We are a small firm that builds special machines to order for makers of artificial Christmas trees, each machine for one customer. They now colour the wire cores of branch tips by hand, and they ask us for a four-lane branch painting machine; we expect to sell about 40 a year.

1. Take branches 240 mm long with wire cores 2 to 5 mm thick, up to 0.25 kg each, four at a time.
2. Clear the needles from the tip, colour at least the last 50 mm of core, and deliver the branch at the front.
3. Finish 500 branches an hour with one operator, who loads standing, at 900 to 1,100 mm above the floor. A badly laid branch must not pass unnoticed.
4. Hold at least 1.2 litres each of paint and solvent, fed at up to 3 bar. Catch at least 2.5 litres of drips under the painting area.
5. Stand within 2.5 m of floor length, and pass a doorway 0.9 m wide and 2.0 m high.
6. Weigh no more than 350 kg, and let two people roll it into place and level it.
7. Run on 230 V single phase, at most 1.5 kW, and on compressed air at 5 bar.
8. Withstand shed needles and paint mist.
9. The customer supplies the fence, light curtain and outer stop button; the machine must obey them. After a stop or power cut nothing heavy may sink and no paint may flow.
10. The operator must be able to carry the controls to the painting area while setting up.
11. Build cost, parts and labour, should stay under 14,000 euros.

---

**What four branches ask for**

The loads are small: four branches weigh 1 kg. The hard part is handling. A branch must be held by its tip to leave the loading place, yet its tip must be free for clearing and painting. So it changes grip on the way. At 500 an hour, four branches have 28.8 s.

The doorway settles the layout. On a rotary table, branches lying radially outside a 150 mm hub radius sweep a circle of 2 × (150 + 240) = 780 mm, and the loader and paint station must still stand outside it. That misses 0.9 m. I put the stations in line: loading at the right, a lifting tower in the middle, clearing and painting at the left. The lanes lie 60 apart.

Spraying would colour the needles and need extraction. Dipping needs each branch turned tip down. I choose tongs with two wet foam pads that shut on the core. One pair on a cross traverse serves all four lanes. Four pairs would be quicker, but the finished branch has to travel to the front anyway, and one pair costs less.

**Changing grip with one stroke**

The transfer head runs 300 along the machine. Its clamp fingers are 120 wide, from 300 + 2 × 30 − 240. Their right end takes 30 of the tip, draws the branch left and leaves it on two notched combs. The head returns, and the left end of the same fingers takes 30 of the tail. No second gripper is needed. The finger teeth interleave, and their 90° vees leave 1.7 when shut, so a 2 mm core is still gripped.

The position must be known before the first grip. The feed table slides in 200 and butts the tips against a gate. Each core meets the steel face of an inductive sensor, and a missing tip stops the cycle. The operator may lay the tip anywhere from 45 to 100 beyond the trough.

**Which axes deserve a servo**

The lift stops at several heights, so it gets a 400 W servo, a 1:1 belt and a 16 × 10 ball screw. Rated force is 2π × 1.27 N m × 0.88 / 0.010 m = 700 N. I estimate the moving mass at 28 kg, or 275 N. At 400 mm/s the screw turns at 2,400 rpm, below the motor's 3,000. The travel is 400; the cycle uses the upper 212.

The traverse visits four lanes and the chute. Its 200 W servo through 3:1 gives 0.64 × 3 × 0.92 / 0.0159 = 110 N, ample for a carriage of about 1 kg.

Everything else goes from end to end, so air does it. The transfer uses a 25 bore rodless cylinder: 491 mm² × 0.5 MPa = 245 N. A rod cylinder with 300 stroke would stand out of the tower by its rod. The slider only pushes the head, through a dog that floats across and in height, so it cannot fight the two guide rails. The table and both rests share one 32 × 200 cylinder type, which pulls with 345 N.

**Sweeping needles without scraping the core**

The prongs are spring blades of 2.5 mm stainless sheet, 8 high. Shut, their lips stand 0.4 apart, and a 5 mm core forces each one out by 2.3. With 147 free length the stiffness is 3 × 193,000 × 10.4 / 147³ = 1.9 N/mm, so the lip bears with about 4.4 N as the core enters. Once the core has passed the whole lip, it bears on the lip's inner end, only 120 from the holder, with about 8 N. Bending stress where the blade narrows is then 8 × 101 / 8.3 = 97 MPa. Pushing past the flared tips takes roughly 7 N a lane (2 × 4.4 × tan 37°, at 0.3 friction), against 12.7 N of clamp grip (2 × 30 N × 1.41 × 0.15 friction). The drag of the needles comes on top and has to be tried. The blades open before the head withdraws, so they do not comb the needles forward again. There are two rows, at 928 and 1,040; this cycle visits the lower one.

The tip then enters the tongs at X 273. The pads reach from 270 to 330, which wets 57 of core. A timed dose runs through a channel behind each pad. The tongs open sideways over the chute, so nothing remains under the branch.

**Frame and making**

At 40 machines a year no casting die or press tool pays. The base is sawn and welded 40 × 40 × 2 mild steel tube. Welding distorts it, so the deck's two tower seats and the feed rail pads are milled afterwards in one setting. Two 250 × 851 × 20 aluminium plates stand there on dowels and carry the lift rails. The lifted plates are milled 6061, which keeps their mass down. Covers, troughs, chute and hood are laser-cut and bent sheet. Wetted pot bodies, the drip tray and the pan under the pots are stainless 304, TIG-welded. The pot wall sees only 0.3 × 84.9 / (2 × 2) = 6.4 MPa.

Guides, cylinders, grippers, drives and controls are bought. The guide blocks are sealed against needles and have grease nipples.

**Leads, stops and access**

One energy chain feeds the lift, and one feeds each rest. Four lines bonded into a ribbon roll beside the traverse belt. The electrical cabinet sits under the feed table, behind a closed partition, and leads pass through a membrane.

A stop opens both contactors, sets the brakes, shuts the liquid valves and dumps the air. The motor brake alone would lose the carriage if the belt broke. A second brake on the screw therefore holds 1 N m against the 0.4 N m that the carriage puts into it. Pilot check valves at the manifold trap the rests' air. The customer's guards plug into a socket on a second safety relay.

We weld, mill and coat the base, then erect the tower, lift, head and rests. Pots, prong column and traverse follow, then door and controls, then covers and feed table. Screwed panels and the hood give access later.

**Check against the brief**

- Branch size and four lanes: met in grip and droop, 16 × (2 / 3)⁴ = 3 mm, for 240 mm branches with cores from 3 mm up; the tongs' hold is open, as below. To be tried for a 2 mm core with the full 0.25 kg: in the clamps it droops by 0.0102 × 210⁴ / (8 × 200,000 × 0.785) = 16 mm. The tongs therefore hang 24 below the lift's top place, which leaves 24 − 16 = 8 to spare; with 4 in hand the lift would miss by 12. The tip slopes by 4 × 16 / (3 × 210) = 0.10, or 6 over the 57 in the pads, which are 10 high; how it meets prongs and pads has to be tried. At the clamp, 0.0102 × 210² / (2 × 0.785) = 286 MPa may bend soft wire for good; the customer must name its grade. Another length needs new fingers and rest arms.
- Painted length: 57 mm against 50, met by geometry. Coverage, needle clearing and the tongs' hold on a wet core, which below 5 mm is held by the foam alone, are to be tested. The chute delivers at the front.
- Output: twelve transfer strokes take 12 s, rests and feed 4 s, the traverse 2,160 / 500 = 4.3 s, lift, grips and doses about 3.5 s. That is 24 s, or 600 an hour; to be tested. Loading is not in it: if hands at the troughs break the light curtain, only 28.8 − 24 = 4.8 s remain for laying four and restarting. The curtain's place must be settled with the customer.
- Loading height: met; the troughs run from 1,001 down to 966. They are 1,000 long, though a branch uses only the first 195.
- Badly laid branch: met, but for one trial. The gate sensors catch a short tip, and light sensors in the comb a lost branch. Clamps and tongs are timed and report nothing, so a light sensor looks down from an arm over the tongs, 16 above the core. It must find each core in the 10 between the open pads before they shut, or the controller stops the cycle; its cores share the dosing valve's cable in the ribbon. How well it sees a 2 mm core beside wet pads has to be tried.
- Pots: met, about 1.3 litres each below the flange, with relief valves at 3.5 bar.
- Drips: met, about 3 litres. The pots hang outside the tray and the chute ends in front of it, so leaks at a pot and drips from finished branches miss it. A pan of 140 × 550 × 38 inside, or 2.9 litres, therefore hangs under both pots and holds what is in both. A loose one, 600 × 400, must come with each machine and stand under the branches' bin at the chute's mouth; it is not in the model yet. Spilt solvent can catch fire, and nothing electrical here is made for its vapour, so I allow only paint and solvent with flash points above 60 °C, and the manual must say so; whether the customer's comply is still to be asked.
- Size: met in its dimensions. It is 2,266 long with the table out and 773 wide over the stop button and hood screws. It is 1,657 high with the lift on its upper buffers.
- Mass: about 300 kg estimated, to be weighed. Four 150 kg swivel castors carry it, and four screw feet level it; whether two people can push it has to be tried. Fixed castors would roll only front to back, but the machine passes the doorway lengthwise. A turning wheel sweeps 67 round its pivot and clears the nearest screw foot by 140 − 67 − 50 = 23.
- Supply: met. Motors and 24 V supply are rated at 400 + 200 + 120 = 720 W, which leaves 780 W for losses, and all air forces are worked at 5 bar.
- Needles and mist: sealed guides and the closed partition; life to be tested. The ball screw and the cabinet's air slots are open to needles; the screw still needs a cover and the slots a filter mat that lets the fan's air out.
- Stop and power cut: met for the lift, by 1 N m against 0.4, and for liquids, whose three valves shut without current. The rests sink if their trapped air leaks or a tube breaks; the check valves must move to the cylinders' lower ports and be tested for leakage. The clamps may let go of a branch when the air is dumped. The work area is open, so the machine may run only with the customer's guards plugged in.
- Portable controls: missed. The pendant lifts off its hook, but its user then stands inside the fence, where the open guards have cut the power. A key switch must let a held three-position enabling switch replace gate and light curtain, but no stop button, and then only one servo axis may creep; the air stays off, and head and jaws are pushed by hand. Still to be worked out are a safe limit on that speed, a line for the outer stop button apart from the guards', and room for both switches and a further safety relay. The model that follows has none of this, and no machine may be released without it.
- Cost: not costed. One pair of tongs, only two servos, shared cylinders and untooled sheet and tube serve it. Parts and hours must be priced before the first order is taken.

Two tight places remain. The dropped branch clears the chute's right side by 5; a longer one may strike it, so the customer must state the tolerance on length. The rests may come down only in the lift's upper 240, or they meet the deck; the controller must guard that.

design.py (build123d, millimetres) builds the pieces and their assembly, and ends with product, the parts list, where each made piece names the folder of its shop programs. Its other words: bodies: what moves as one, the first standing still; joins: how the copies of a body hold; joints: a tree, each at 0 in the pose drawn; flexible: thin and springy; couples: gears, screws, belts and cables; cables: drawn only; order: each copy with the way it comes from, and how far; show: about six seconds of the product at work; yearly: how many are made in a year; spec: the ratings, loads, sizes and flows of such a product; drives: what moves each axis; tools: tool points with their payload. Part 1 of 6:

FILE: design.py
"""Four-lane core painting machine for artificial Christmas tree branches.

A sliding table feeds four branches, 240 long on cores of 2 to 5, under the tower and butts their tips against a gate on
the right rest. The transfer head draws them out by their tips onto the two combs of the left rest, and takes them again
by their tails. It pushes them into the prongs, which sweep the needles back, and into the paint tongs, whose pads wet
the end of each core. The tongs carry the branch over the chute and open sideways to drop it.
"""
import math
from contextlib import contextmanager

from build123d import *


RIGHT, LEFT, BACK, FRONT, UP, DOWN = (1, 0, 0), (-1, 0, 0), (0, 1, 0), (0, -1, 0), (0, 0, 1), (0, 0, -1)
BOTH = (-1, 1)

# ---- Threads and screws: ISO metric coarse, ISO 228 pipe threads
G8, G4 = 9.73, 13.16  # G1/8 and G1/4
PITCH = {3: 0.5, 4: 0.7, 5: 0.8, 6: 1, 8: 1.25, 16: 2, G8: 0.907, G4: 1.337}
CORE = {3: 2.5, 4: 3.3, 5: 4.2, 6: 5, 8: 6.8, 16: 14, G8: 8.8, G4: 11.8}
CLEAR = {3: 3.4, 4: 4.5, 5: 5.5, 6: 6.6, 8: 9}
TAP_DEPTH = {3: 8, 4: 10, 5: 13, 6: 16, 8: 20}
COUNTERBORE = {4: (8, 4.5), 5: (10, 5.5), 6: (11, 6.5), 8: (15, 8.5)}
CAP_HEAD = {3: (5.5, 2.5), 4: (7, 3), 5: (8.5, 4), 6: (10, 5), 8: (13, 6)}  # head, key
BUTTON_HEAD = {4: (7.6, 2.2, 2.5), 5: (9.5, 2.75, 3), 6: (10.5, 3.3, 4)}  # head, height, key
SHEET, BRACKET = 1.5, 3  # covers; bent brackets
DOWEL, DOWEL_PRESS, DOWEL_SLIP, DOWEL_DEPTH = (6, 20), 5.98, 6.03, 14  # ISO 2338 m6, and its two reamed holes

# ---- Base
BASE_L, BASE_W, BASE_Z, BASE_H = 1750, 600, 120, 500
TUBE, TUBE_WALL, TUBE_R = 40, 2, 4
MID_Y, TOP_Z = BASE_W / 2, BASE_Z + BASE_H
BAY_Z, BAY_H, BAY_W = BASE_Z + BASE_H / 2, BASE_H - 2 * TUBE, BASE_W - 2 * TUBE
CABINET_X = 1140  # the cabinet's left wall
CABINET_L = BASE_L - TUBE - CABINET_X
CABINET_MID = CABINET_X + CABINET_L / 2
BAY_L, BAY_MID = CABINET_X - 2 * TUBE, CABINET_X / 2
DECK_BEARER_X, LEAD_HOLE = 400, 24
DECK_T = 10
DECK_Z = TOP_Z + DECK_T
DECK_WINDOWS = [(240, 380, 80, 556), (420, 1095, 80, 525), (1000, 1095, 500, 556), (50, 100, 440, 500)]  # x from, to, y from, to
DECK_SEAT, DECK_SEAT_ROOM = 1, 6  # milled under each tower plate after welding: depth, and room all round
DECK_PATTERNS = [(24, 20, (113, 69)), (36, 40, (572, 33))]  # spare holes on each side of the chute
FOOT_PLATE = (240, 110, 10)
FOOT_X, FOOT_D, FOOT_H = 60, 100, 130
CASTOR_X, CASTOR_H, CASTOR_TRAIL, WHEEL_D, WHEEL_W = 200, 100, 30, 70, 32
CASTOR_HOLES = (40, 76)
STRIP_W, STRIP_T = 28, 5  # tapped strips behind the panels
PANEL_GAP, PANEL_EDGE = 2, 14
APRON_H, APRON_HOLE_Z = 130, 43
APRON_Z = TOP_Z - TUBE - PANEL_GAP - APRON_H / 2
PANEL_H = BAY_H - 2 * PANEL_GAP
LUG, LUG_HOLE = (42, 20, 5), 7.5
TRAY_Z, TRAY_LIP, TRAY_FLATS, TRAY_SLOPE = 236, 21, (120, 65), 14.5
TRAY_L, DRAIN_AT, DRAIN_SOCKET = BAY_L - 2 - 2 * SHEET, (-508, 87), (19, 12)
TRAY_RISE = (BASE_W - sum(TRAY_FLATS)) * math.tan(math.radians(TRAY_SLOPE))
VENT, VENT_PITCH = (108, 8), 25
VENTS = [(-195, 76, 3), (-165, -125, 5)]  # middle of each group on the end panel, count
DOOR, DOOR_Z, DOOR_RIM, DOOR_FRAME_H = (520, 354), 361, 18, 398
PIVOT = (250, 9)  # the door's pivot from its middle
LATCH, LATCH_X, KEEPER_Y, LATCH_PLAY = (24, 60), -208, 18.3, 0.8
WASHER_T, DOOR_STOP_Z = 1.6, 110
LINTEL_H = TOP_Z - TUBE - DOOR_Z - DOOR_FRAME_H / 2
FILTER_AT, FILTER_OUT = (92, 52), 42  # filter-regulator on the end panel
FILTER_BRACKET, FILTER_SCREWS = (50, 3), [(s * 14, 22) for s in BOTH]
AIR_INLET, GROMMET_HOLE = (190, 20), 12

CABLE_HOOK, CABLE_HOOKS_X = (30, 225, 113, 28), (250, 520, 815)  # width, reach, drop, lip

# ---- Cabinet
PARTITION_W = 550
CABLE_SLOT, CABLE_SLOT_AT = (220, 30), (70, 180)
FAN, FAN_T, FAN_HOLES, FAN_AT, FAN_FILTER = 120, 25, 105, (-150, -120), (125, 10, 2)  # on the rear panel; filter: size, depth, screw seat
MANIFOLD, MANIFOLD_AT, VALVES = (230, 60), (90, 100), 10
DUMP_AT, POT_REGULATOR_AT, VALVE_HOLES = (0, 32), (110, 32), 30
BACKPLATE, BACKPLATE_HOLES, STANDOFF = (500, 340, 4), (476, 316), 80
PANEL_BEARER, PANEL_BEARER_Y = (30, 6), 578.5
BACKPLATE_Y = PANEL_BEARER_Y - STANDOFF - BACKPLATE[2]
DIN_L, DIN_X, DIN_Z, DIN_H, DIN_HOLES = 350, -60, (85, -75), 7.5, (-150, 0, 150)  # EN 60715 top-hat rail 35 x 7.5
DRIVE, DRIVES_AT = (42, 150, 130), [(150, 60), (205, 60)]
MAINS_FILTER, MAINS_FILTER_AT = (50, 75, 35), (178, -100)
RESISTOR, RESISTOR_AT = (40, 80, 20), (228, -92)
EARTH_AT, EARTH_L, EARTH_WAYS = (-60, -150), 160, [(k - 4.5) * 12 for k in range(10)]
FLOOR_STUD, DOOR_STUD, REAR_STUD, END_STUD = (1335, 440), (215, -130), (-25, -190), (120, -180)  # earth studs
ISOLATOR_AT, ISOLATOR_HOLES, GLAND_AT, GUARD_SOCKET_AT = (170, 100), 36, (170, -120), (-38, 180)

# ---- Lanes and feed table
LANE_PITCH = 60
LANES = [(k - 1.5) * LANE_PITCH for k in range(4)]  # from the machine's middle
WORK_Z = 1140  # the cores' height with the lift at the top
RAIL = {15: (15, 15, 4, 7.5, 5.3), 20: (20, 17.5, 5, 9.5, 8.5)}  # width, height, screw, counterbore and its depth
BLOCK = {15: (61.4, 39.4, 34, 28, (26, 26), 5), 20: (77.5, 50.5, 44, 30, (36, 32), 6)}  # length, steel length, width, height, holes, their depth
RAIL_PITCH, NIPPLE_Z = 60, 6  # the blocks' grease ports lie this far over the rail
NIPPLE = {15: (4, 0.7, 7), 20: (6, 0.75, 8)}  # thread, pitch, flats
PROFILE, SLOT, SLOT_LIP, SLOT_DEPTH, SLOT_ROOM = 40, 8.2, 4.3, 12.2, 20  # 40 series, slot 8
FEED_STROKE, FEED_RAIL_L, PAD = 200, 600, (30, 8)
PAD_SHOULDER = 2  # milled off the pads after welding, all but a reference edge for the rail
FEED_RAIL_X = BASE_L - FEED_RAIL_L / 2
TABLE_L, TABLE_ROWS, TABLE_BLOCKS = 380, 300, 310
TABLE_X = BASE_L - TABLE_L / 2
SADDLE_W, SADDLE_T, SADDLE_SCREW_Y = 60, 20, 30
SADDLE_Z = TOP_Z + PAD[1] + BLOCK[15][3]
TABLE_Z = SADDLE_Z + SADDLE_T + PROFILE
TABLE_PLATE_SCREWS = 140
CYLINDER, CYLINDER_L, CYLINDER_HOLES, CYLINDER_STROKE, ROD_OUT = 47, 294, 32.5, 200, 26  # ISO 15552, 32 bore
JOINT_L, JOINT_GAP, ROD_NUT_H = 42, 8, 5
FEED_AXIS_Z, FEED_MOUNT = 644, (70, 52, 6)
FEED_BRACKET = (60, 82, 10)
FEED_CYLINDER_X = TABLE_X - TABLE_L / 2 + JOINT_L + JOINT_GAP + ROD_OUT
FEED_COVER_L, FEED_COVER_SCREWS, FEED_COVER_Z = 606, (-260, 0, 260), 604
RIVET_HOLE, RIVET_HEAD = 6.05, 0.8  # M4 rivet nuts
FEED_COVER_X = BASE_L - FEED_COVER_L / 2
FEED_COVER = [(-SHEET / 2, -10), (-SHEET / 2, 15), (-19, 15), (-19, 130), (45, 130)]
TROUGH_L, TROUGH_T, TROUGH_TILT, TROUGH_AT = 1000, 1.2, 2, (1116, MID_Y, 1001)
TROUGH = [(-28, -24), (-10, 0), (0, -7), (10, 0), (28, -24)]  # a groove for the core between two flanks for the needles
STRAP_W, STRAP_TOP, STRAP_FOOT, STRAP_HOLES, OUTER_STRAP_Y = 34, -20, -125, (-100, -75, -50), 152
TROUGH_POST_H, TROUGH_POST_FOOT, TROUGH_POST_SCREW = 200, 32, 21
TROUGH_POST_SLOTS = [(58, 76), (146, 84)]  # height of the middle, length

# ---- Tower and main lift
TOWER_X, TOWER_GAP = 860, 480
TOWER_PLATE = (250, 850, 20)
TOWER_TOP = DECK_Z + TOWER_PLATE[1]
TOWER_FOOT_SCREWS, BRIDGE_SCREWS = (-90, 0, 90), (-28, 0, 28)
TOWER_DOWELS = (-45, 45)
TOWER_HOLES = (52, 38)  # two spare holes in the front plate: their distance, and how far below its top
BRIDGE, BRIDGE_WINDOW = (105, 520, 15), (36, 120)
RIB, RIB_X, RIB_SCREWS = (12, 40), 46, (12, 28)
HANGERS, HANGER_L = [(s * 27, 120) for s in BOTH], RIB[1]
LIFT_STROKE, LIFT_RAIL_L, LIFT_RAIL_Z = 400, 580, 1150
PLATFORM_Z, PLATFORM_T, PLATFORM_X = 1258, 12, (-260, 220)
PLATFORM_Y, PLATFORM_EAR = TOWER_GAP / 2 - BLOCK[20][3], (90, 65)
PLATFORM_TOP = PLATFORM_Z + PLATFORM_T
CHEEK, CHEEK_TAB, CHEEK_BLOCKS, CHEEK_SCREWS = (124, 158, 15), (40, 22), (42, 124), (-45, 0, 45)
TIE_AT, TIE_SHIM, TARGET_AT = (42, 63), 1, (-45, 100)  # the tie clears the belt guard while the upper buffers give
BUFFER_D, BUFFER_H, OVERTRAVEL = 20, 25, 5
SCREW_Y, SCREW_D, SCREW_LEAD, SCREW_L, SCREW_SHOULDER_Z = 155, 16, 10, 560 + OVERTRAVEL, 1393
NUT_D, NUT_CIRCLE, SUPPORT_D, SUPPORT_CIRCLE = 28, 38, 36, 44
STEADY, STEADY_SCREWS, STEADY_BUFFER_Y = (60, 115, 20), 36, 42  # bracket of the screw's lower bearing
BEARING_SEAT, JOURNAL = 26, 10.01  # bearing 6000: its outer ring floats in H7, its inner ring sits on m5
BRAKE, BRAKE_CIRCLE, BRAKE_SHAFT = (56, 32), 46, (8, 38)  # holding brake on the screw's foot
PULLEY_TEETH, BELT_PITCH, PULLEY_D, PULLEY_FLANGE, PULLEY_L, PULLEY_HUB = 20, 5, 30.7, 36, 28, 8  # HTD 5M
BELT_W, BELT_T, LIFT_CENTRES = 15, 1.7, 175
BELT_MID = (PULLEY_L + PULLEY_HUB) / 2
SERVO, SERVO_PILOT, SERVO_CIRCLE, SERVO_SHAFT, LIFT_SERVO_L, TRAVERSE_SERVO_L = 60, 50, 70, 14, 120, 80
MOTOR_X = -84
MOTOR_Y = SCREW_Y - math.sqrt(LIFT_CENTRES**2 - MOTOR_X**2)
MOTOR_PLATE, MOTOR_PLATE_T, MOTOR_PLATE_SCREWS = (-120, 52, -38, 186), 10, (-25, 60, 174)
BELT_GUARD_H, BELT_GUARD_SCREWS, BELT_GUARD_FRONT_SCREW = 52, (42, 150), 20
MOTOR_PLATE_Z = TOWER_TOP - RIB[1] - MOTOR_PLATE_T
MOTOR_LEAD_Z = 1458
SENSOR, SENSOR_HOLES = (36, 16, 20), 26
LIFT_SENSORS = (9, -30, -LIFT_STROKE - 9)  # upper limit, home, lower limit; the limits trip about 2 beyond the stroke

# ---- Transfer head
HEAD_X, HEAD_STROKE, HEAD_RAIL_L, HEAD_RAIL_Y = 100, 300, 400, 60
HEAD_MID = HEAD_X - HEAD_STROKE / 2
SLIDER, SLIDER_HOLES, END_BLOCK, END_BLOCK_HOLES = (70, 46, 38), (24, 37), 20, 30
DOG, DOG_PLAY = (36, 48, 10), (0.2, 2, 1)  # the slider only pushes the head: it floats across and in height
RODLESS_L = HEAD_STROKE + SLIDER[0] + END_BLOCK
HEAD_PLATE, HEAD_PAD = (-132, 32, 214, 10), (40, 36, SLIDER[2] + DOG_PLAY[2] - BLOCK[15][3])
CLAMP_X, BRANCH_L, GRIP_L = -117, 240, 30
GRIPPER, GRIPPER_HOLES, JAW_STROKE = (24, 31, 50), 20, 5
JAW_W, JAW_IN, JAW_OUT, JAW_TOP, JAW_SCREWS = 8, 9.5, 13.5, 63, (54, 60)
FINGER_T, FINGER_ROOT, FINGER_TIP, FINGER_NOTCH = 4.3, 50.5, 76, 69
FINGER_W = HEAD_STROKE + 2 * GRIP_L - BRANCH_L  # its right end takes the tip, its left end the tail
FINGER_WEB, FINGER_TOOTH, FINGER_BACK, FINGER_VEE, FINGER_LEAD = 3, 5.7, 3, 2.4, 2.5  # shut, the vees leave 1.7 for the core; open, the teeth stand 7.6 apart
FINGER_GAPS = [(-60, -54), (-37, -10), (10, 24), (36, 55)]  # the other finger's teeth pass into these

# ---- Rests: the two auxiliary lifts
REST_X, REST_W, REST_T, REST_STROKE = 183, 60, 12, CYLINDER_STROKE
STAND_H, STAND_BLOCKS, STAND_SCREWS = 133, (-34, -100), 40  # from the platform's underside
REST_FOOT_Z, REST_FOOT_L, REST_FOOT_SCREWS, REST_CYLINDER_Y = -73, 88, 46, 75
SLIDE_Z, SLIDE_H, REST_RAIL_L, REST_RAIL_Z = 1091, 431, 340, 204
SLIDE_Y = MID_Y - PLATFORM_Y - BLOCK[15][3]
COMB_L, COMB_ROOT, COMB_KNEE, COMB_UNDER, COMB_TOP, COMB_SCREWS = 350, 30, 126, 24, 59, (8, 22)
ROOT_W, ROOT_L, REST_ARM, COMB_LAP = 20, 114, (120, 44, 20), (32, 56)
REST_TUBE_Y = -198  # the air tube to the lower port passes the platform here
COMB_X = -40  # root and cylinder lie to the left of the slide
NOTCH = (7, 28, 12)  # floor, mouth, depth
GATE, GATE_CORE_Z = (22, 38), 26  # thickness and height; where the tips strike its sensors
LANE_SENSOR, TIP_SENSOR, SENSOR_PITCH = 5, 8, {5: 0.5, 8: 1}  # IEC 60947-5-2 barrels M5 x 0.5 and M8 x 1
CHAIN_W, CHAIN_T, CHAIN_SCREWS, CHAIN_TAB = 50, 22, 30, 14
FRONT_CHAIN, REAR_CHAIN = (50, 66, 275), (41, 22, 325)  # bend radius, short leg, long leg below the bracket
CHAIN_SLOT = (42, 14)
ANCHOR_T, ANCHOR_BACK, ANCHOR_SCREW_Z, FRONT_ANCHOR_L, REAR_ANCHOR_L = 2, 16, -10, 40, 230  # fixed ends, from the middle of the last link
CHAIN_CAP, CHAIN_CAP_Y, CHAIN_CAP_LIP = (66, 92.5, 52), 59, (6.5, 28)  # the lip: how far before the slide, depth
CHAIN_POST, CHAIN_POST_AT, CHAIN_POST_SCREW = (-30, 22, 50, 95), (171, 245), 40  # top's end, web, foot's end, height
CHAIN_GUIDE, CHAIN_GUIDE_X = (62, 805, 32, 5), 1131.5  # width, height, rear flange, thickness

# ---- Tower cover and operator box
COVER, COVER_AT = (480, 779, 65), (885, -25, 1025.5)
COVER_SLOT, COVER_SLOT_AT = (50, 14), (61, 47)
COVER_TOP_HOLE_Y, COVER_SIDE_HOLES = 11, [(43, 21), (43, 35), (43, 47)]  # from the front face; and below the top
COVER_BAR, COVER_BARS_Z, COVER_BAR_SCREWS, COVER_SCREWS = (20, 40), (780, 950), 180, 22
CHAIN_BAR_T = 15
LEDGE_L, LEDGE_SCREWS, LEDGE_Z = 210, 50, COVER_AT[2] + (COVER[1] - COVER_BAR[1]) / 2 - SHEET
BOX, BOX_R, BOX_Z = (268, 182, 57), 12, 1251
SCREEN, SCREEN_X, SCREEN_CUT, SCREEN_STUDS = (190, 144), -21, (166, 124), (178, 132)
BUTTON_X, BUTTON_Z, BUTTON_HOLE = 104, (56, 15, -25, -65), 22.3  # IEC 60947-5-1
BOX_LUG_X, BOX_FOOT, BOX_FEET, PENDANT_LEAD = 60, (10, 3), (230, 144), 8
HANDLE_D, HANDLE_W, HANDLE_H, HANDLE_R = 10, 130, 40, 20
HOOK_W, HOOK_T, HOOK_SCREWS, HOOK_SCREW_Z = 86, 2, 40, 20
CONDUIT_D, CONDUIT_L, CONDUIT_X = 30, 305, 37

# ---- Painting station
SOLE_T, SOLE_EAR_X, SOLE_EAR_Y, SOLE_END_SCREWS = 12, 32, 240, (22, 582)
POST_Y, BEAM_Z, BEAM_T = 243, 1080, 12
POST_H, SILL_L, SILL_SCREWS = BEAM_Z - DECK_Z - SOLE_T, 2 * (POST_Y - PROFILE), 300
SIDE_PANEL, SIDE_PANEL_SCREWS = (490, 430), (2 * POST_Y - PROFILE, 340)
HOOD, HOOD_X, HOOD_SCREWS = (130, 710, 100), 41, 70
HOOD_SLOTS = [(36, -263), (36, 95)]
HOOD_SENSOR_SHIFTS = (-9, 0)  # along their slots: the front switch sees the rod holder at the drop, the rear one at its buffer
BEAM_W, BEAM_LEAD_AT = 124, (-25, 150)
TRAVERSE_RANGE, TRAVERSE_DROP = (-395, 5), -360  # from buffer to buffer; over the chute's upper run
TRAVERSE_RAIL_L, TRAVERSE_RAIL_AT, CARRIAGE_Y = 460, (51, -85), 110  # from the beam's middle
DRIVE_Y, TRAVERSE_CENTRES, CHEEK_X, PULLEY_CHEEK_T = 215, 540, 5, 8
GEARBOX_CHEEK, IDLER_CHEEK, GEARBOX_INPUT = (66, 76, 50), (46, 60, 30), 55  # width, height, screws
BELT_Z, BELT_X = BLOCK[15][3] + PULLEY_D / 2, -29.5  # over the beam; from the rail
CARRIAGE_T, CLAMP_Y, BELT_CLAMP, BELT_CLAMP_HOLES = 6, 46, (35, 26, 6), (27, 16)
BELT_TOOTH = (3.2, 2.2)  # room for an HTD 5M tooth
RIBBON_X, RIBBON_D, RIBBON_FIXED_Y = -42, 4, -60  # four lines bonded side by side roll in a loop; from the beam's middle
HOSE_CLAMP, HOSE_CLAMP_SCREWS, HOSE_SQUEEZE = (32, 12, 7), 24, 0.4
HOSE_GUIDE, HOSE_GUIDE_Y, HOSE_GUIDE_SCREWS = (-20, 12, 24, 260), -205, [(-14, -100), (-14, 100)]  # edge, wall, height, length
HOSE_ARM = [((-71, -48), (0, 59)), ((-110, -48), (0, 24)), ((-110, -76), (-22, 24))]  # on the carriage, beyond the belt
HOSE_ARM_Y, DOSING_AT, DOSING_SCREWS = -14, (-59.5, 39), 30
NIP_ARM, NIP_POST, NIP_T, NIP_SCREWS, NIP_Y = (10.5, 22), (14, 36), 10, (19, 31), 28.5  # reach and height; from the belt's middle
HOLDER, HOLDER_Y, HOLDER_SCREWS = (30, 38, 30), -38, 28
TOOL_ROD_D, TOOL_ROD_L, TOOL_ROD_FLAT, SWIVEL_X = 16, 114, (30, 2), 101
SWIVEL_T, SWIVEL_REACH, SWIVEL_PLATE, TONGS_Y, TONGS_Z = 4, 26, (50, -52, 25), 24, -24  # a loaded 2 mm core sags by 16
SENSOR_ARM, SENSOR_ARM_SCREW_Z, TONG_SENSOR_X = (30, -10, 14, 94), -4, 86  # width, low end, top, reach; from the swivel's plate
GUARD_D, GUARD_L, GUARD_Z, GUARD_WINDOW = 62, 38, 36, (24.2, 46)
GUARD_NECK, GUARD_SLOT = (36, 54, 15), (12, 10)  # height, width, length; the core falls out through the slot
TONG_W, TONG_T, TONG_BACK, TONG_TIP, TONG_STEP, TONG_PORT = 14, 4.4, 5, 134, 64, 70
PAINT_PAD, PAINT_PAD_Z, PAINT_PAD_R, PAINT_CHANNEL = (10, 60, 5), 96, 2.5, (3.2, 1)
PAINT_PAD_SQUEEZE = 3.5  # the foam is cut this much wider and longer than its pocket
TONG_VEE, TONG_VEE_ANGLE, TONG_LEAD = 2.8, 120, 3.5  # shut, the two vees leave 5 for the core
STATION_X, STATION_Y, STATION_L, STATION_H, STATION_T = 182.5, 330, 460, 115, 8
STATION_BAR, STATION_SCREWS = (30, 15), (-210, 0, 210)
COLUMN_BASE, COLUMN_SCREWS = (-72, 23, -62, 98, 12), 70
UPRIGHT, UPRIGHT_X, UPRIGHT_SCREWS = (60, 283, 12), 142, 36
PRONG_X, PRONG_ROWS = 181, (928, 1040)
PRONG_GRIPPER, PRONG_GRIPPER_HOLES = (50, 80, 26), [(-30, s * 28) for s in BOTH]
SHELF = (-69, 65, 84, 8)
PILLAR, PILLAR_X, PILLAR_SCREWS = (42, 26), 44, 24
PRONG_JAW_OUT, PRONG_JAW_SCREWS = 4, (-24, -16)
PRONG_T, PRONG_H, PRONG_GAP, PRONG_SCREWS = 2.5, 8, 8.2, (4, 11)  # open, each root stands this far from the lane
PRONG_HOLDER = (15, -LANE_PITCH / 2 - PRONG_GAP, LANE_PITCH / 2 - PRONG_GAP - PRONG_T, 0.5, 11.5)
PRONG_NECK, PRONG_ROOT, PRONG_L, PRONG_TIP = (18, 34), 118, 162, 16
PRONG_CRANK, PRONG_CRANK_ANGLE, PRONG_ANGLE = 3, 10, 20  # shut, the lips stand 0.4 apart and the shanks 6.4
CHUTE_W, CHUTE_T, CHUTE_AT, CHUTE_SIDE = 300, 2, (370, -4, 640), 35
CHUTE_RUNS = [(262, 78), (140, 228)]  # length and direction of the upper and lower run from the knee
CHUTE_SLOT, CHUTE_SLOTS_X, CHUTE_SLOTS_DOWN = (12, 4), (-128, -75, 75, 128), 13  # clear of the knee's bend
CHUTE_FOOT, CHUTE_SCREWS, CHUTE_SCREW_Y = (280, 76, 90), 180, 64

# ---- Paint and solvent pots
END_PLATE, END_PLATE_Z = (580, 315, 5), 442.5
HOSE_HOLE, HOSE_HOLE_AT = 40, (60, 105)  # air tubes and leads of the pots
POT_SHELF, POT_SHELF_Z, POT_SHELF_SCREWS = (145, 550, 20), 440, (-150, -50, 50, 150)
POT_X, POT_Y = -76, 210
POT_D, POT_WALL, POT_L, POT_MOUTH = 88.9, 2, 232, 64
POT_HOLE, POT_RELIEF = 91.5, 2.5  # the shelf clears the tube's tolerance and its two welds
POT_BOTTOM = (8, 22, 48, 30)  # rim, cone and stub below the tube, stub's diameter
POT_LIP, POT_OUTLET = 4, 12
POT_FLANGE, LID, LID_RECESS, LID_CIRCLE = (104, 16), (100, 47), 32, 85
GASKET_D, GASKET_T, GASKET_SEAT = 75.5, 2, (76, 1.6)  # the lid seats on the flange and squeezes it by a fifth
RELIEF_AT, POT_AIR_AT = (-17, -17), (22, -6)
PAINT_VALVE_AT = (120, 150)
VENT_VALVES_AT = [(-30, s * 45) for s in BOTH]  # on the shelf between the pots
POT_PAN, POT_PAN_Z, POT_PAN_SCREWS = (143, 550, 40, 100), 75, 160  # width, length, rim, height of its back


# ================================================================ Features


def at(origin, z=UP, x=None):
    """A place whose z axis points along z."""
    return Plane(origin, x_dir=x or (BACK if abs(Vector(z).X) > 0.9 else RIGHT), z_dir=z).location


def grid(across, along, middle=(0, 0)):
    """The four corners of a hole pattern."""
    return [(middle[0] + i * across / 2, middle[1] + j * along / 2) for i in BOTH for j in BOTH]


def circle_of_four(diameter, middle=(0, 0)):
    return grid(diameter / math.sqrt(2), diameter / math.sqrt(2), middle)


def on_z(spots, z):
    return [(a, b, z) for a, b in spots]


def on_y(spots, y):
    return [(a, y, b) for a, b in spots]


def on_x(spots, x):
    return [(x, a, b) for a, b in spots]


def block(x, y, z, mode=Mode.ADD):
    """A box; each size is (from, to), or a length about zero."""
    spans = [sorted(s) if isinstance(s, tuple) else (-s / 2, s / 2) for s in (x, y, z)]
    with Locations(tuple((a + b) / 2 for a, b in spans)):
        Box(*(b - a for a, b in spans), mode=mode)


def boss(diameter, height, spots, out=UP):
    """Round bosses that stand on the spots."""
    with Locations(*[at(spot, out) for spot in spots]):
        Cylinder(diameter / 2, height, align=(Align.CENTER, Align.CENTER, Align.MIN))


def drill(diameter, depth, spots, out=UP):
    """Holes into the face that looks along out."""
    with Locations(*[at(spot, out) for spot in spots]):
        Cylinder(diameter / 2, depth, align=(Align.CENTER, Align.CENTER, Align.MAX), mode=Mode.SUBTRACT)


def tap(size, spots, out=UP, depth=None):
    """Blind tapped holes, drilled three pitches deeper than the thread."""
    depth = depth or TAP_DEPTH[size]
    drill(size, depth, spots, out)
    drill(CORE[size], depth + 3 * PITCH[size], spots, out)


def counterbore(size, depth, spots, out=UP, sunk=None):
    """Clearance holes for cap screws with sunk heads."""
    drill(CLEAR[size], depth, spots, out)
    drill(COUNTERBORE[size][0], sunk or COUNTERBORE[size][1], spots, out)


def hexagon(flats, height, spot, out=UP, mode=Mode.ADD):
    with BuildSketch(at(spot, out)) as outline:
        RegularPolygon(flats / 2, 6, major_radius=False)
    extrude(outline.sketch, amount=height, mode=mode)


def bent_section(plane, points, thickness, radius=None):
    """The section of a bent sheet whose middle runs through the points."""
    radius = radius or thickness
    line = [Vector(p) for p in points]
    ways = [(b - a).normalized() for a, b in zip(line, line[1:])]
    sides = {}
    for side in BOTH:
        sides[side] = []
        for point, before, after in zip(line, ways[:1] + ways, ways + ways[-1:]):
            mitre = Vector(UP).cross(before + after) / (1 + before.dot(after))
            inside = side * before.cross(after).Z > 0
            sides[side].append((point + mitre * (side * thickness / 2), radius if inside else radius + thickness))
    with BuildSketch(plane) as section:
        Polygon(*[tuple(corner)[:2] for corner, _ in sides[-1] + sides[1][::-1]], align=None)
        for corner, size in sides[-1][1:-1] + sides[1][1:-1]:
            fillet(section.vertices().sort_by_distance(corner)[0], size)
    return section.sketch


def flange(start, end, out, up, height, thickness, rounds=(0, 0), skews=(0, 0)):
    """A flange folded along up from the outside corner line start to end. Its free corners may be rounded or cut back."""
    start, end, out, up = map(Vector, (start, end, out, up))
    along, length, bend = (end - start).normalized(), (end - start).length, 2 * thickness
    with BuildSketch(Plane(start + (up - out) * bend, x_dir=out, z_dir=up.cross(out))) as arc:
        Circle(bend)
        Circle(thickness, mode=Mode.SUBTRACT)
        Rectangle(bend, bend, align=Align.MIN, mode=Mode.INTERSECT)
    extrude(arc.sketch, amount=length, dir=along)
    with BuildSketch(Plane(start, x_dir=along, z_dir=along.cross(up))) as leg:
        tips = [(skews[0], height), (length - skews[1], height)]
        Polygon((0, bend), (length, bend), *tips[::-1], align=None)
        for tip, size in zip(tips, rounds):
            if size:
                fillet(leg.vertices().sort_by_distance((*tip, 0))[0], size)
    extrude(leg.sketch, amount=thickness, dir=-out)


def pan(plane, width, height, thickness, left=0, right=0, low=0, high=0, rounds=None):
    """A sheet whose outer face lies about the plane's origin, with flanges of these depths along the plane's normal."""
    bend = 2 * thickness
    x0, x1 = -width / 2 + bend * bool(left), width / 2 - bend * bool(right)
    y0, y1 = -height / 2 + bend * bool(low), height / 2 - bend * bool(high)
    with BuildSketch(plane) as face:
        with Locations((x0, y0)):
            Rectangle(x1 - x0, y1 - y0, align=Align.MIN)
    extrude(face.sketch, amount=thickness)
    edges = {"left": (left, (-width / 2, y0), (-width / 2, y1), -plane.x_dir), "right": (right, (width / 2, y0), (width / 2, y1), plane.x_dir),
             "low": (low, (x0, -height / 2), (x1, -height / 2), -plane.y_dir), "high": (high, (x0, height / 2), (x1, height / 2), plane.y_dir)}
    for name, (depth, start, end, out) in edges.items():
        if depth:
            flange(plane.from_local_coords(start), plane.from_local_coords(end), out, plane.z_dir, depth, thickness, (rounds or {}).get(name, (0, 0)))


def round_corners(sheet, thickness, radius):
    """Rounds the free corners of a bent strip."""
    fillet([edge for edge in sheet.edges().filter_by(GeomType.LINE) if abs(edge.length - thickness) < 0.01], radius)


FACING = Plane((0, 0, 0), x_dir=LEFT, z_dir=BACK)  # an upright sheet with its flanges to the rear


def frame_tube(length, mitred=False):
    """Square tube along x about its middle; mitres shorten its +y side."""
    with BuildSketch(Plane.YZ) as section:
        RectangleRounded(TUBE, TUBE, TUBE_R)
        RectangleRounded(TUBE - 2 * TUBE_WALL, TUBE - 2 * TUBE_WALL, TUBE_R - TUBE_WALL, mode=Mode.SUBTRACT)
    extrude(section.sketch, amount=length / 2, both=True)
    if mitred:
        for side in BOTH:
            split(bisect_by=Plane((side * (length - TUBE) / 2, 0, 0), z_dir=(side, 1, 0)), keep=Keep.BOTTOM)


def profile_section(plane, cells):
    """Slotted aluminium profile, one or two cells wide along the plane's x."""
    half, middles = PROFILE / 2, [(k - (cells - 1) / 2) * PROFILE for k in range(cells)]
    side = [(SLOT / 2, 0), (SLOT / 2, -SLOT_LIP), (SLOT_ROOM / 2, -SLOT_LIP), (SLOT_ROOM / 2, -SLOT_LIP - 3), (SLOT_ROOM / 4, -SLOT_DEPTH)]
    slots = [Location((x, s * half), 90 - 90 * s) for x in middles for s in BOTH] + [Location((s * cells * half, 0), -90 * s) for s in BOTH]
    with BuildSketch(plane) as section:
        RectangleRounded(cells * PROFILE, PROFILE, 3)
        with Locations(*slots):
            Polygon(*[(-x, y) for x, y in side], *side[::-1], align=None, mode=Mode.SUBTRACT)
        with Locations(*[(x, 0) for x in middles]):
            Circle(CORE[8] / 2, mode=Mode.SUBTRACT)
        if cells == 2:
            Polygon((-7, -17), (7, -17), (7, -11), (13, -5), (13, 5), (7, 11), (7, 17), (-7, 17), (-7, 11), (-13, 5), (-13, -5), (-7, -11), align=None, mode=Mode.SUBTRACT)
    return section.sketch


def turned(*outline):
    """A body of revolution about z from its (radius, height) outline."""
    with BuildSketch(Plane.XZ) as section:
        Polygon(*outline, align=None)
    revolve(section.sketch, axis=Axis.Z)


# ---- Hole patterns that two pieces share


def panel_screws(width, height):
    return grid(width - 2 * PANEL_EDGE, height - 2 * PANEL_EDGE)


def rail_holes(length):
    count = int((length - 20) // RAIL_PITCH) + 1
    return [(k - (count - 1) / 2) * RAIL_PITCH for k in range(count)]


def pair(distance, middle=(0, 0)):
    return [(middle[0] + s * distance / 2, middle[1]) for s in BOTH]


TOWER_PLATE_Y = (TOWER_GAP + TOWER_PLATE[2]) / 2
STATION_SIDE_X = (STATION_BAR[0] + STATION_T) / 2
TOWER_BOLTS = [(TOWER_X + x, MID_Y + s * TOWER_PLATE_Y) for s in BOTH for x in TOWER_FOOT_SCREWS]
TOWER_PINS = [(TOWER_X + x, MID_Y + s * TOWER_PLATE_Y) for s in BOTH for x in TOWER_DOWELS]
STATION_BOLTS = [(STATION_X + s * STATION_SIDE_X, STATION_Y + y) for s in BOTH for y in STATION_SCREWS]
TRAY_LUGS = [(s * (BAY_L / 2 - LUG[0] + LUG_HOLE), y, z + SHEET) for y, z in ((TUBE / 2, 0), (BASE_W - TUBE / 2, TRAY_RISE)) for s in BOTH]
TRAY_BOLTS = TRAY_LUGS[2:]  # only the high, dry end is pierced
TRAY_FLOOR = [(TRAY_FLATS[0], SHEET / 2), (BASE_W - TRAY_FLATS[1], TRAY_RISE + SHEET / 2), (BASE_W, TRAY_RISE + SHEET / 2)]
FAN_BOLTS = grid(FAN_HOLES, FAN_HOLES, FAN_AT)
PARTITION_BOLTS = pair(MANIFOLD[0] - 20, MANIFOLD_AT) + pair(VALVE_HOLES, DUMP_AT) + pair(VALVE_HOLES, POT_REGULATOR_AT)
SADDLE_BLOCK_BOLTS = [spot for s in BOTH for spot in grid(*BLOCK[15][4], (s * TABLE_BLOCKS / 2, 0))]
SADDLE_PROFILE_BOLTS = [spot for s in BOTH for spot in pair(PROFILE, (s * TABLE_ROWS / 2, SADDLE_SCREW_Y))]
FEED_BRACKET_BOLTS = pair(36, (0, TABLE_Z - PROFILE / 2 - FEED_AXIS_Z))
RIB_BOLTS = [(s * RIB_X, TOWER_PLATE[1] - z) for s in BOTH for z in RIB_SCREWS]
BRIDGE_BOLTS = [(x, s * TOWER_PLATE_Y) for s in BOTH for x in BRIDGE_SCREWS]
MOTOR_PLATE_BOLTS = [(s * RIB_X, y) for s in BOTH for y in MOTOR_PLATE_SCREWS]
CHEEK_BLOCK_BOLTS = [spot for z in CHEEK_BLOCKS for spot in grid(*BLOCK[20][4][::-1], (0, z))]
CHEEK_BOLTS = [(x, s * (PLATFORM_Y - CHEEK[2] / 2)) for s in BOTH for x in CHEEK_SCREWS]
TIE_BOLTS = [(TIE_AT[0], TIE_AT[1] + s * PROFILE / 2) for s in BOTH]
LIFT_SENSORS_AT = [(TARGET_AT[0], PLATFORM_TOP + TARGET_AT[1] + z - DECK_Z) for z in LIFT_SENSORS]
STEADY_Z = SCREW_SHOULDER_Z - SCREW_L - STEADY[2]
STEADY_BOLTS = pair(STEADY_SCREWS, (0, STEADY_Z + STEADY[2] / 2 - DECK_Z))
STAND_BOLTS = {s: pair(STAND_SCREWS, (s * REST_X, REST_T / 2 - PLATFORM_Y)) for s in BOTH}
STAND_BLOCK_BOLTS = [spot for z in STAND_BLOCKS for spot in grid(*BLOCK[15][4], (0, z))]
CYLINDER_PORTS = [(0, CYLINDER / 2, z) for z in (-14, 14 - CYLINDER_L)]
RODLESS_PORTS = on_y(pair(RODLESS_L, (0, -22)), SLIDER[1] / 2)
RODLESS_BOLTS = grid(RODLESS_L, END_BLOCK_HOLES, (HEAD_MID, 0))
HEAD_BLOCK_BOLTS = [spot for s in BOTH for spot in grid(*BLOCK[15][4], (0, s * HEAD_RAIL_Y))]
CLAMP_BOLTS = [(CLAMP_X, lane + s * GRIPPER_HOLES / 2) for lane in LANES for s in BOTH]
CHAIN_SCREW_OUT = (CHAIN_T + CHAIN_TAB) / 2
CHAIN_POST_BOLTS = [(CHAIN_POST_SCREW, s * CHAIN_SCREWS / 2) for s in BOTH]
FRONT_CHAIN_END_Z = SLIDE_Z + SLIDE_H + BRACKET - FRONT_CHAIN[2] + ANCHOR_SCREW_Z
REAR_CHAIN_END_Z = PLATFORM_TOP + CHAIN_POST[3] - REAR_CHAIN[2] + ANCHOR_SCREW_Z
CHAIN_BAR_Y = 2 * SHEET + CHAIN_BAR_T / 2
COMB_BOLTS = [(y, COMB_ROOT / 2) for y in COMB_LAP]
COMB_HEEL = (sum(COMB_LAP) - REST_ARM[1]) / 2
COMBS_X = (-(ROOT_W + REST_T) / 2, REST_ARM[0] + (ROOT_W + REST_T) / 2)  # from the left root: both lie between the fingers' two end places
GATE_X = -ROOT_W / 2 - REST_ARM[0]  # from the right root: its face leaves one grip's length of each tip between the fingers
NUT_BOLTS = circle_of_four(NUT_CIRCLE) + pair(NUT_CIRCLE)  # DIN 69051 form B
COMB_LANES = [MID_Y + lane - SLIDE_Y for lane in LANES]
COMB_ROD_Y = BLOCK[15][3] + REST_CYLINDER_Y
BOX_BOLTS = [(s * BOX_LUG_X, s * (BOX[1] / 2 - SHEET - LUG[1] / 2)) for s in BOTH]
HOOK_Z = BOX_Z + BOX[1] / 2 + HANDLE_H - HANDLE_D / 2
POST_BOLTS = [(0, s * POST_Y + k * PROFILE / 2) for s in BOTH for k in BOTH]
SOLE_BOLTS = [(SOLE_EAR_X, s * SOLE_EAR_Y) for s in BOTH]
SILL_BOLTS = [(0, s * SILL_SCREWS / 2) for s in BOTH]
BEAM_POST_BOLTS = [(PROFILE / 2 - HOOD_X, y) for _, y in POST_BOLTS]
HOOD_SENSORS = [(x, y + shift) for (x, y), shift in zip(HOOD_SLOTS, HOOD_SENSOR_SHIFTS)]
IDLER_Y = DRIVE_Y - TRAVERSE_CENTRES
PULLEY_CHEEK_BOLTS = [(CHEEK_X, y + s * cheek[2] / 2) for y, cheek in ((DRIVE_Y, GEARBOX_CHEEK), (IDLER_Y, IDLER_CHEEK)) for s in BOTH]
NIP_GUARDS = [at((TRAVERSE_RAIL_AT[0] + BELT_X, y, 0), UP, run) for y, run in ((IDLER_Y + NIP_Y, LEFT), (DRIVE_Y - NIP_Y, RIGHT))]
TRAVERSE_STOPS = [(TRAVERSE_RAIL_AT[0], CARRIAGE_Y + end + s * (BLOCK[15][0] + BUFFER_D) / 2) for end, s in zip(TRAVERSE_RANGE, BOTH)]
HOLDER_BOLTS = [(0, s * HOLDER_SCREWS / 2) for s in BOTH]
CARRIAGE_HOSE_CLAMPS = [Pos(RIBBON_X - TRAVERSE_RAIL_AT[0], HOSE_ARM_Y, CARRIAGE_T), at((0, 0, CARRIAGE_T), UP, BACK)]
DOSING_BOLTS = [(DOSING_AT[0], DOSING_AT[1] + s * DOSING_SCREWS / 2) for s in BOTH]
ROD_Z = WORK_Z - BEAM_Z - BEAM_T - BLOCK[15][3] - CARRIAGE_T
COLUMN_Z = DECK_Z + STATION_H + COLUMN_BASE[4]
UPRIGHTS_Y = [MID_Y + s * LANE_PITCH + (SHELF[2] + UPRIGHT[2]) / 2 for s in BOTH]
UPRIGHT_BOLTS = [spot for y in UPRIGHTS_Y for spot in pair(UPRIGHT_SCREWS, (UPRIGHT_X - STATION_X, y - STATION_Y))]
COLUMN_BOLTS = [(0, sum(COLUMN_BASE[2:4]) / 2 + s * COLUMN_SCREWS / 2) for s in BOTH]
SHELVES_Z = [z - PRONG_GRIPPER[2] / 2 - SHELF[3] for z in PRONG_ROWS]
SHELF_BOLTS = [spot for z in SHELVES_Z for spot in pair(UPRIGHT_SCREWS, (0, z + SHELF[3] / 2 - COLUMN_Z))]
PILLAR_H = PRONG_ROWS[1] - PRONG_ROWS[0] - SHELF[3]
LID_BOLTS = pair(LID_CIRCLE) + [(0, s * LID_CIRCLE / 2) for s in BOTH]
VENT_VALVE_BOLTS = [(x, y + s * VALVE_HOLES) for x, y in VENT_VALVES_AT for s in BOTH]
POT_PAN_BOLTS = pair(POT_PAN_SCREWS, (0, POT_PAN[3] - LUG_HOLE))
CASE_BOLTS = [(x, z + s * (case[1] / 2 + 7)) for case, spots in ((DRIVE, DRIVES_AT), (MAINS_FILTER, [MAINS_FILTER_AT]), (RESISTOR, [RESISTOR_AT]))
              for x, z in spots for s in BOTH] + pair(EARTH_L - 16, EARTH_AT)


# ================================================================ Base


def make_bottom_tube():
    with BuildPart() as tube:
        frame_tube(BASE_L, mitred=True)
    return tube.part


def make_front_tube():
    z = FEED_COVER_Z - TOP_Z + TUBE / 2
    with BuildPart() as tube:
        frame_tube(BASE_L, mitred=True)
        drill(RIVET_HOLE, TUBE_WALL, [(FEED_COVER_X + x - BASE_L / 2, -TUBE / 2, z) for x in FEED_COVER_SCREWS], FRONT)
        drill(LEAD_HOLE, TUBE_WALL, [(CABINET_X - (TUBE + BASE_L) / 2, -TUBE / 2, 0)], FRONT)
    return tube.part


def make_rear_tube():
    z = FEED_COVER_Z - TOP_Z + TUBE / 2
    with BuildPart() as tube:
        frame_tube(BASE_L, mitred=True)
        drill(RIVET_HOLE, TUBE_WALL, [(BASE_L / 2 - FEED_COVER_X + x, -TUBE / 2, z) for x in FEED_COVER_SCREWS], FRONT)
    return tube.part


def make_end_tube():
    with BuildPart() as tube:
        frame_tube(BASE_W, mitred=True)
    return tube.part


def make_cross_tube():
    with BuildPart() as tube:
        frame_tube(BAY_W)
    return tube.part


def make_frame_post():
    with BuildPart() as tube:
        frame_tube(BAY_H)
    return tube.part


def make_foot_plate():
    length, width, thick = FOOT_PLATE
    with BuildPart() as plate:
        block((0, length), width, (0, thick))
        drill(16, thick, [(FOOT_X, 0, thick)])
        drill(6, thick, on_z(grid(*CASTOR_HOLES, (CASTOR_X, 0)), thick))
    return plate.part


def make_deck():
    with BuildPart() as deck:
        with BuildSketch():
            Rectangle(CABINET_X, BASE_W, align=Align.MIN)
            for x0, x1, y0, y1 in DECK_WINDOWS:
                with Locations((x0, y0)):
                    RectangleRounded(x1 - x0, y1 - y0, 8, align=Align.MIN, mode=Mode.SUBTRACT)
        extrude(amount=DECK_T)
        with BuildSketch(Plane.XY.offset(DECK_T)), Locations(*[(TOWER_X, MID_Y + s * TOWER_PLATE_Y) for s in BOTH]):
            RectangleRounded(TOWER_PLATE[0] + 2 * DECK_SEAT_ROOM, TOWER_PLATE[2] + 2 * DECK_SEAT_ROOM, 9)
        extrude(amount=-DECK_SEAT, mode=Mode.SUBTRACT)
        drill(CLEAR[8], DECK_T, on_z(TOWER_BOLTS, DECK_T))
        drill(DOWEL_PRESS, DECK_T, on_z(TOWER_PINS, DECK_T))
        drill(CLEAR[5], DECK_T, on_z([spot for pattern in DECK_PATTERNS for spot in grid(*pattern)], DECK_T))
        drill(5, DECK_T, on_z(grid(*SOLE_END_SCREWS, (PROFILE / 2, MID_Y)), DECK_T))
        drill(CLEAR[4], DECK_T, on_z(STATION_BOLTS, DECK_T))
        drill(8, DECK_T, [(PROFILE / 2 + x, MID_Y + y, DECK_T) for x, y in SOLE_BOLTS])
        drill(6, DECK_T, on_z(pair(CHUTE_SCREWS, (CHUTE_AT[0], CHUTE_AT[1] + CHUTE_SCREW_Y)), DECK_T))
        drill(4, DECK_T, [(PAINT_VALVE_AT[0], PAINT_VALVE_AT[1] + s * VALVE_HOLES, DECK_T) for s in BOTH])
    return deck.part


def make_rail_pad():
    with BuildPart() as pad:
        block(FEED_RAIL_L, PAD[0], (0, PAD[1]))
        block(FEED_RAIL_L, (RAIL[15][0] / 2, PAD[0] / 2), (0, PAD[1] + PAD_SHOULDER))
        drill(4, PAD[1], [(x, 0, PAD[1]) for x in rail_holes(FEED_RAIL_L)])
    return pad.part


def make_cylinder_mount():
    width, height, thick = FEED_MOUNT
    low = TOP_Z - FEED_AXIS_Z
    with BuildPart() as mount:
        block((-thick, 0), width, (low, low + height))
        drill(30.5, thick, [(0, 0, 0)], RIGHT)
        drill(CLEAR[6], thick, on_x(grid(CYLINDER_HOLES, CYLINDER_HOLES), 0), RIGHT)
    return mount.part


def panel_strip(height):
    with BuildPart() as strip:
        block((0, STRIP_W), height, STRIP_T)
        drill(5, STRIP_T, [(PANEL_GAP + PANEL_EDGE, s * (height / 2 - PANEL_EDGE), STRIP_T / 2) for s in BOTH])
    return strip.part


def make_apron_strip():
    return panel_strip(APRON_H)


def make_panel_strip():
    return panel_strip(PANEL_H)


def make_panel_bearer():  # it stands between the two rear tubes and carries the backplate
    width, thick = PANEL_BEARER
    with BuildPart() as bearer:
        block(width, (0, thick), BAY_H)
        drill(CLEAR[6], thick, [(0, 0, DOOR_Z - BAY_Z + s * BACKPLATE_HOLES[1] / 2) for s in BOTH], FRONT)
    return bearer.part


def make_lug():
    with BuildPart() as lug:
        block((-LUG_HOLE, LUG[0] - LUG_HOLE), LUG[1], (-LUG[2], 0))
        drill(5, LUG[2], [(0, 0, 0)])
    return lug.part


def make_cable_hook():  # it carries the leads and tubes under the deck
    width, reach, drop, lip = CABLE_HOOK
    with BuildPart() as hook:
        extrude(bent_section(Plane.YZ, [(-BRACKET / 2, -8), (-BRACKET / 2, -drop), (-reach, -drop), (-reach, lip - drop)], BRACKET), amount=width / 2, both=True)
        round_corners(hook, BRACKET, 5)
    return hook.part


def make_end_plate():
    width, height, thick = END_PLATE
    with BuildPart() as plate:
        block((-thick, 0), width, height)
        fillet(plate.edges().filter_by(Axis.X), 5)
        drill(CLEAR[8], thick, [(0, y, POT_SHELF_Z - POT_SHELF[2] / 2 - END_PLATE_Z) for y in POT_SHELF_SCREWS], RIGHT)
        drill(HOSE_HOLE, thick, [(0, *HOSE_HOLE_AT)], RIGHT)
    return plate.part


def screwed_panel(width, height):
    """A flat panel under z = 0 with a screw at each corner."""
    block(width, height, (-SHEET, 0))
    drill(CLEAR[5], SHEET, on_z(panel_screws(width, height), 0))


def make_apron():
    with BuildPart() as apron:
        screwed_panel(BAY_L - 2 * PANEL_GAP, APRON_H)
        drill(LEAD_HOLE, SHEET, [(0, APRON_HOLE_Z, 0)])
    return apron.part

def make_end_panel():
    with BuildPart() as panel:
        screwed_panel(BAY_W - 2 * PANEL_GAP, PANEL_H)
        with BuildSketch():
            for x, y, count in VENTS:
                with Locations((x, y)), GridLocations(1, VENT_PITCH, 1, count):
                    SlotOverall(*VENT)
        extrude(amount=-SHEET, mode=Mode.SUBTRACT)
        drill(CLEAR[4], SHEET, [(FILTER_AT[0] + x, FILTER_AT[1] + y, 0) for x, y in FILTER_SCREWS])
        drill(GROMMET_HOLE, SHEET, [(*AIR_INLET, 0)])
    return panel.part


def make_rear_panel():
    with BuildPart() as panel:
        screwed_panel(CABINET_L - 2 * PANEL_GAP, PANEL_H)
        drill(FAN - 6, SHEET, [(*FAN_AT, 0)])
        drill(CLEAR[4], SHEET, on_z(FAN_BOLTS, 0))
        drill(CLEAR[4], SHEET, on_z(pair(ISOLATOR_HOLES, ISOLATOR_AT), 0))
        drill(12, SHEET, [(*ISOLATOR_AT, 0)])
        drill(16.3, SHEET, on_z([GLAND_AT, GUARD_SOCKET_AT], 0))
    return panel.part


def make_partition():
    with BuildPart() as wall:
        with BuildSketch(Plane.YZ):
            Rectangle(PARTITION_W, PANEL_H)
            with Locations(CABLE_SLOT_AT):
                SlotOverall(*CABLE_SLOT, mode=Mode.SUBTRACT)
        extrude(amount=SHEET)
        drill(CLEAR[4], SHEET, on_x(PARTITION_BOLTS, 0), LEFT)
    return wall.part


def make_cabinet_sheet():
    """Floor and roof of the cabinet."""
    with BuildPart() as sheet:
        block(CABINET_L, PARTITION_W, (0, SHEET))
    return sheet.part


def make_backplate():
    width, height, thick = BACKPLATE
    with BuildPart() as plate:
        block(width, (0, thick), height)
        fillet(plate.edges().filter_by(Axis.Y), 5)
        drill(CLEAR[6], thick, on_y(grid(*BACKPLATE_HOLES), 0), FRONT)
        drill(4, thick, on_y([(DIN_X + x, z) for z in (0, *DIN_Z) for x in DIN_HOLES] + CASE_BOLTS, 0), FRONT)
    return plate.part


def make_door_frame():
    with BuildPart() as frame:
        pan(FACING, CABINET_L, DOOR_FRAME_H, SHEET, *[DOOR_RIM] * 4)
        block(DOOR[0] + 2 * PANEL_GAP, (0, SHEET), DOOR[1] + 2 * PANEL_GAP, Mode.SUBTRACT)
    return frame.part


def make_lintel():
    """It closes the recess over the door frame."""
    with BuildPart() as lintel:
        block(CABINET_L, (-SHEET, 0), (0, LINTEL_H))
    return lintel.part


def make_door():
    with BuildPart() as door:
        pan(FACING, *DOOR, SHEET, *[DOOR_RIM] * 4)
        drill(6.3, DOOR[1], [(*PIVOT, DOOR[1] / 2)])
        drill(16.3, SHEET, [(LATCH_X, 0, 0)], FRONT)
    return door.part


def make_drip_tray():
    with BuildPart() as tray:
        extrude(bent_section(Plane.YZ, [(SHEET / 2, TRAY_LIP), (SHEET / 2, SHEET / 2), *TRAY_FLOOR], SHEET), amount=TRAY_L / 2, both=True)
        drill(CORE[G4], SHEET, [(*DRAIN_AT, SHEET)])
        drill(CLEAR[6], SHEET, TRAY_BOLTS)
    return tray.part


def make_tray_side():
    """Welded tight to each end of the tray, which then holds 3 litres."""
    edge = [(0, 0), *[(y, z - SHEET / 2) for y, z in TRAY_FLOOR]]
    with BuildPart() as side:
        with BuildSketch(Plane.YZ):
            Polygon(*edge, *[(y, z + TRAY_LIP) for y, z in edge[::-1]], align=None)
        extrude(amount=SHEET / 2, both=True)
    return side.part


def make_filter_bracket():
    width, thick = FILTER_BRACKET
    with BuildPart() as bracket:
        extrude(bent_section(Plane.XZ, [(thick / 2, 32), (thick / 2, thick / 2), (FILTER_OUT, thick / 2)], thick), amount=width / 2, both=True)
        boss(width, thick, [(FILTER_OUT, 0, 0)])
        drill(36.5, thick, [(FILTER_OUT, 0, thick)])
        with BuildSketch(Plane.YZ), Locations(*FILTER_SCREWS):
            SlotOverall(9, CLEAR[4])
        extrude(amount=thick, mode=Mode.SUBTRACT)
    return bracket.part


# ================================================================ Feed table


def make_saddle():
    with BuildPart() as saddle:
        block(TABLE_L, (-TUBE / 2, SADDLE_W - TUBE / 2), (0, SADDLE_T))
        counterbore(4, SADDLE_T, on_z(SADDLE_BLOCK_BOLTS, SADDLE_T))
        drill(CLEAR[6], SADDLE_T, on_z(SADDLE_PROFILE_BOLTS, SADDLE_T))
        tap(4, on_y(pair(TABLE_PLATE_SCREWS, (0, SADDLE_T / 2)), -TUBE / 2), FRONT)
    return saddle.part


def make_cross_rail():
    with BuildPart() as rail:
        extrude(profile_section(Plane.XY, 2), amount=BASE_W)
    return rail.part


def make_table_plate():
    width = BASE_W + 2 * SHEET
    with BuildPart() as plate:
        pan(Plane((0, 0, 0), RIGHT, DOWN), TABLE_ROWS - 2 * PROFILE - 1, width, SHEET, low=PROFILE + SADDLE_T, high=PROFILE + SADDLE_T)
        drill(CLEAR[4], width, on_y(pair(TABLE_PLATE_SCREWS, (0, -PROFILE - SADDLE_T / 2)), width / 2), BACK)
    return plate.part


def make_feed_bracket():
    width, height, thick = FEED_BRACKET
    with BuildPart() as bracket:
        block((-thick, 0), width, (-14, height - 14))
        chamfer(bracket.edges().filter_by(Axis.X).group_by(Axis.Z)[0], 15)
        drill(CLEAR[8], thick, [(0, 0, 0)], RIGHT)
        drill(CLEAR[6], thick, on_x(FEED_BRACKET_BOLTS, 0), RIGHT)
    return bracket.part


def make_feed_cover():
    with BuildPart() as cover:
        extrude(bent_section(Plane.YZ, FEED_COVER, SHEET), amount=FEED_COVER_L / 2, both=True)
        round_corners(cover, SHEET, 5)
        drill(CLEAR[4], SHEET, [(x, 0, 0) for x in FEED_COVER_SCREWS], BACK)
    return cover.part


def make_trough():
    with BuildPart() as trough:
        extrude(bent_section(Plane.YZ, TROUGH, TROUGH_T), amount=TROUGH_L, dir=RIGHT)
        round_corners(trough, TROUGH_T, 8)
    return trough.part


def make_trough_post():
    middle = BRACKET / 2
    with BuildPart() as post:
        extrude(bent_section(Plane.YZ, [(middle, TROUGH_POST_H), (middle, middle), (TROUGH_POST_FOOT, middle)], BRACKET, 4), amount=STRAP_W / 2, both=True)
        with BuildSketch(Plane.XZ):
            for height, length in TROUGH_POST_SLOTS:
                with Locations((0, height)):
                    SlotOverall(length, CLEAR[6], rotation=90)
        extrude(amount=-BRACKET, mode=Mode.SUBTRACT)
        drill(CLEAR[6], BRACKET, [(0, TROUGH_POST_SCREW, BRACKET)])
    return post.part


def make_inner_strap():
    with BuildPart() as strap:
        block(STRAP_W, BRACKET, (STRAP_FOOT, STRAP_TOP))
        drill(CLEAR[6], BRACKET, [(0, BRACKET / 2, z) for z in STRAP_HOLES], BACK)
    return strap.part


def make_outer_strap():
    edge, reach = TROUGH[0][1] + 0.5, OUTER_STRAP_Y - 2 * LANE_PITCH + BRACKET / 2
    with BuildPart() as strap:
        extrude(bent_section(Plane.YZ, [(0, STRAP_FOOT), (0, edge), (-reach, edge)], BRACKET, 4), amount=STRAP_W / 2, both=True)
        drill(CLEAR[6], BRACKET, [(0, BRACKET / 2, z) for z in STRAP_HOLES], BACK)
    return strap.part


# ================================================================ Tower and main lift


def tower_plate(out):
    """An upright of the portal: its inner face lies on y = 0, its outer face looks along out."""
    width, height, thick = TOWER_PLATE
    face = out[1] * thick
    block(width, (0, face), (-DECK_SEAT, height))
    drill(5, thick, [(0, face, LIFT_RAIL_Z - DECK_Z + z) for z in rail_holes(LIFT_RAIL_L)], out)
    counterbore(6, thick, on_y(RIB_BOLTS, face), out)
    tap(8, [(x, face / 2, -DECK_SEAT) for x in TOWER_FOOT_SCREWS], DOWN)
    drill(DOWEL_SLIP, DOWEL_DEPTH, [(x, face / 2, -DECK_SEAT) for x in TOWER_DOWELS], DOWN)
    with Locations(*[(x, face / 2, DOWEL_DEPTH - DECK_SEAT) for x in TOWER_DOWELS]):
        Cone(DOWEL_SLIP / 2, 0, 0.3 * DOWEL[0], align=(Align.CENTER, Align.CENTER, Align.MIN), mode=Mode.SUBTRACT)
    tap(8, [(x, face / 2, height) for x in BRIDGE_SCREWS])
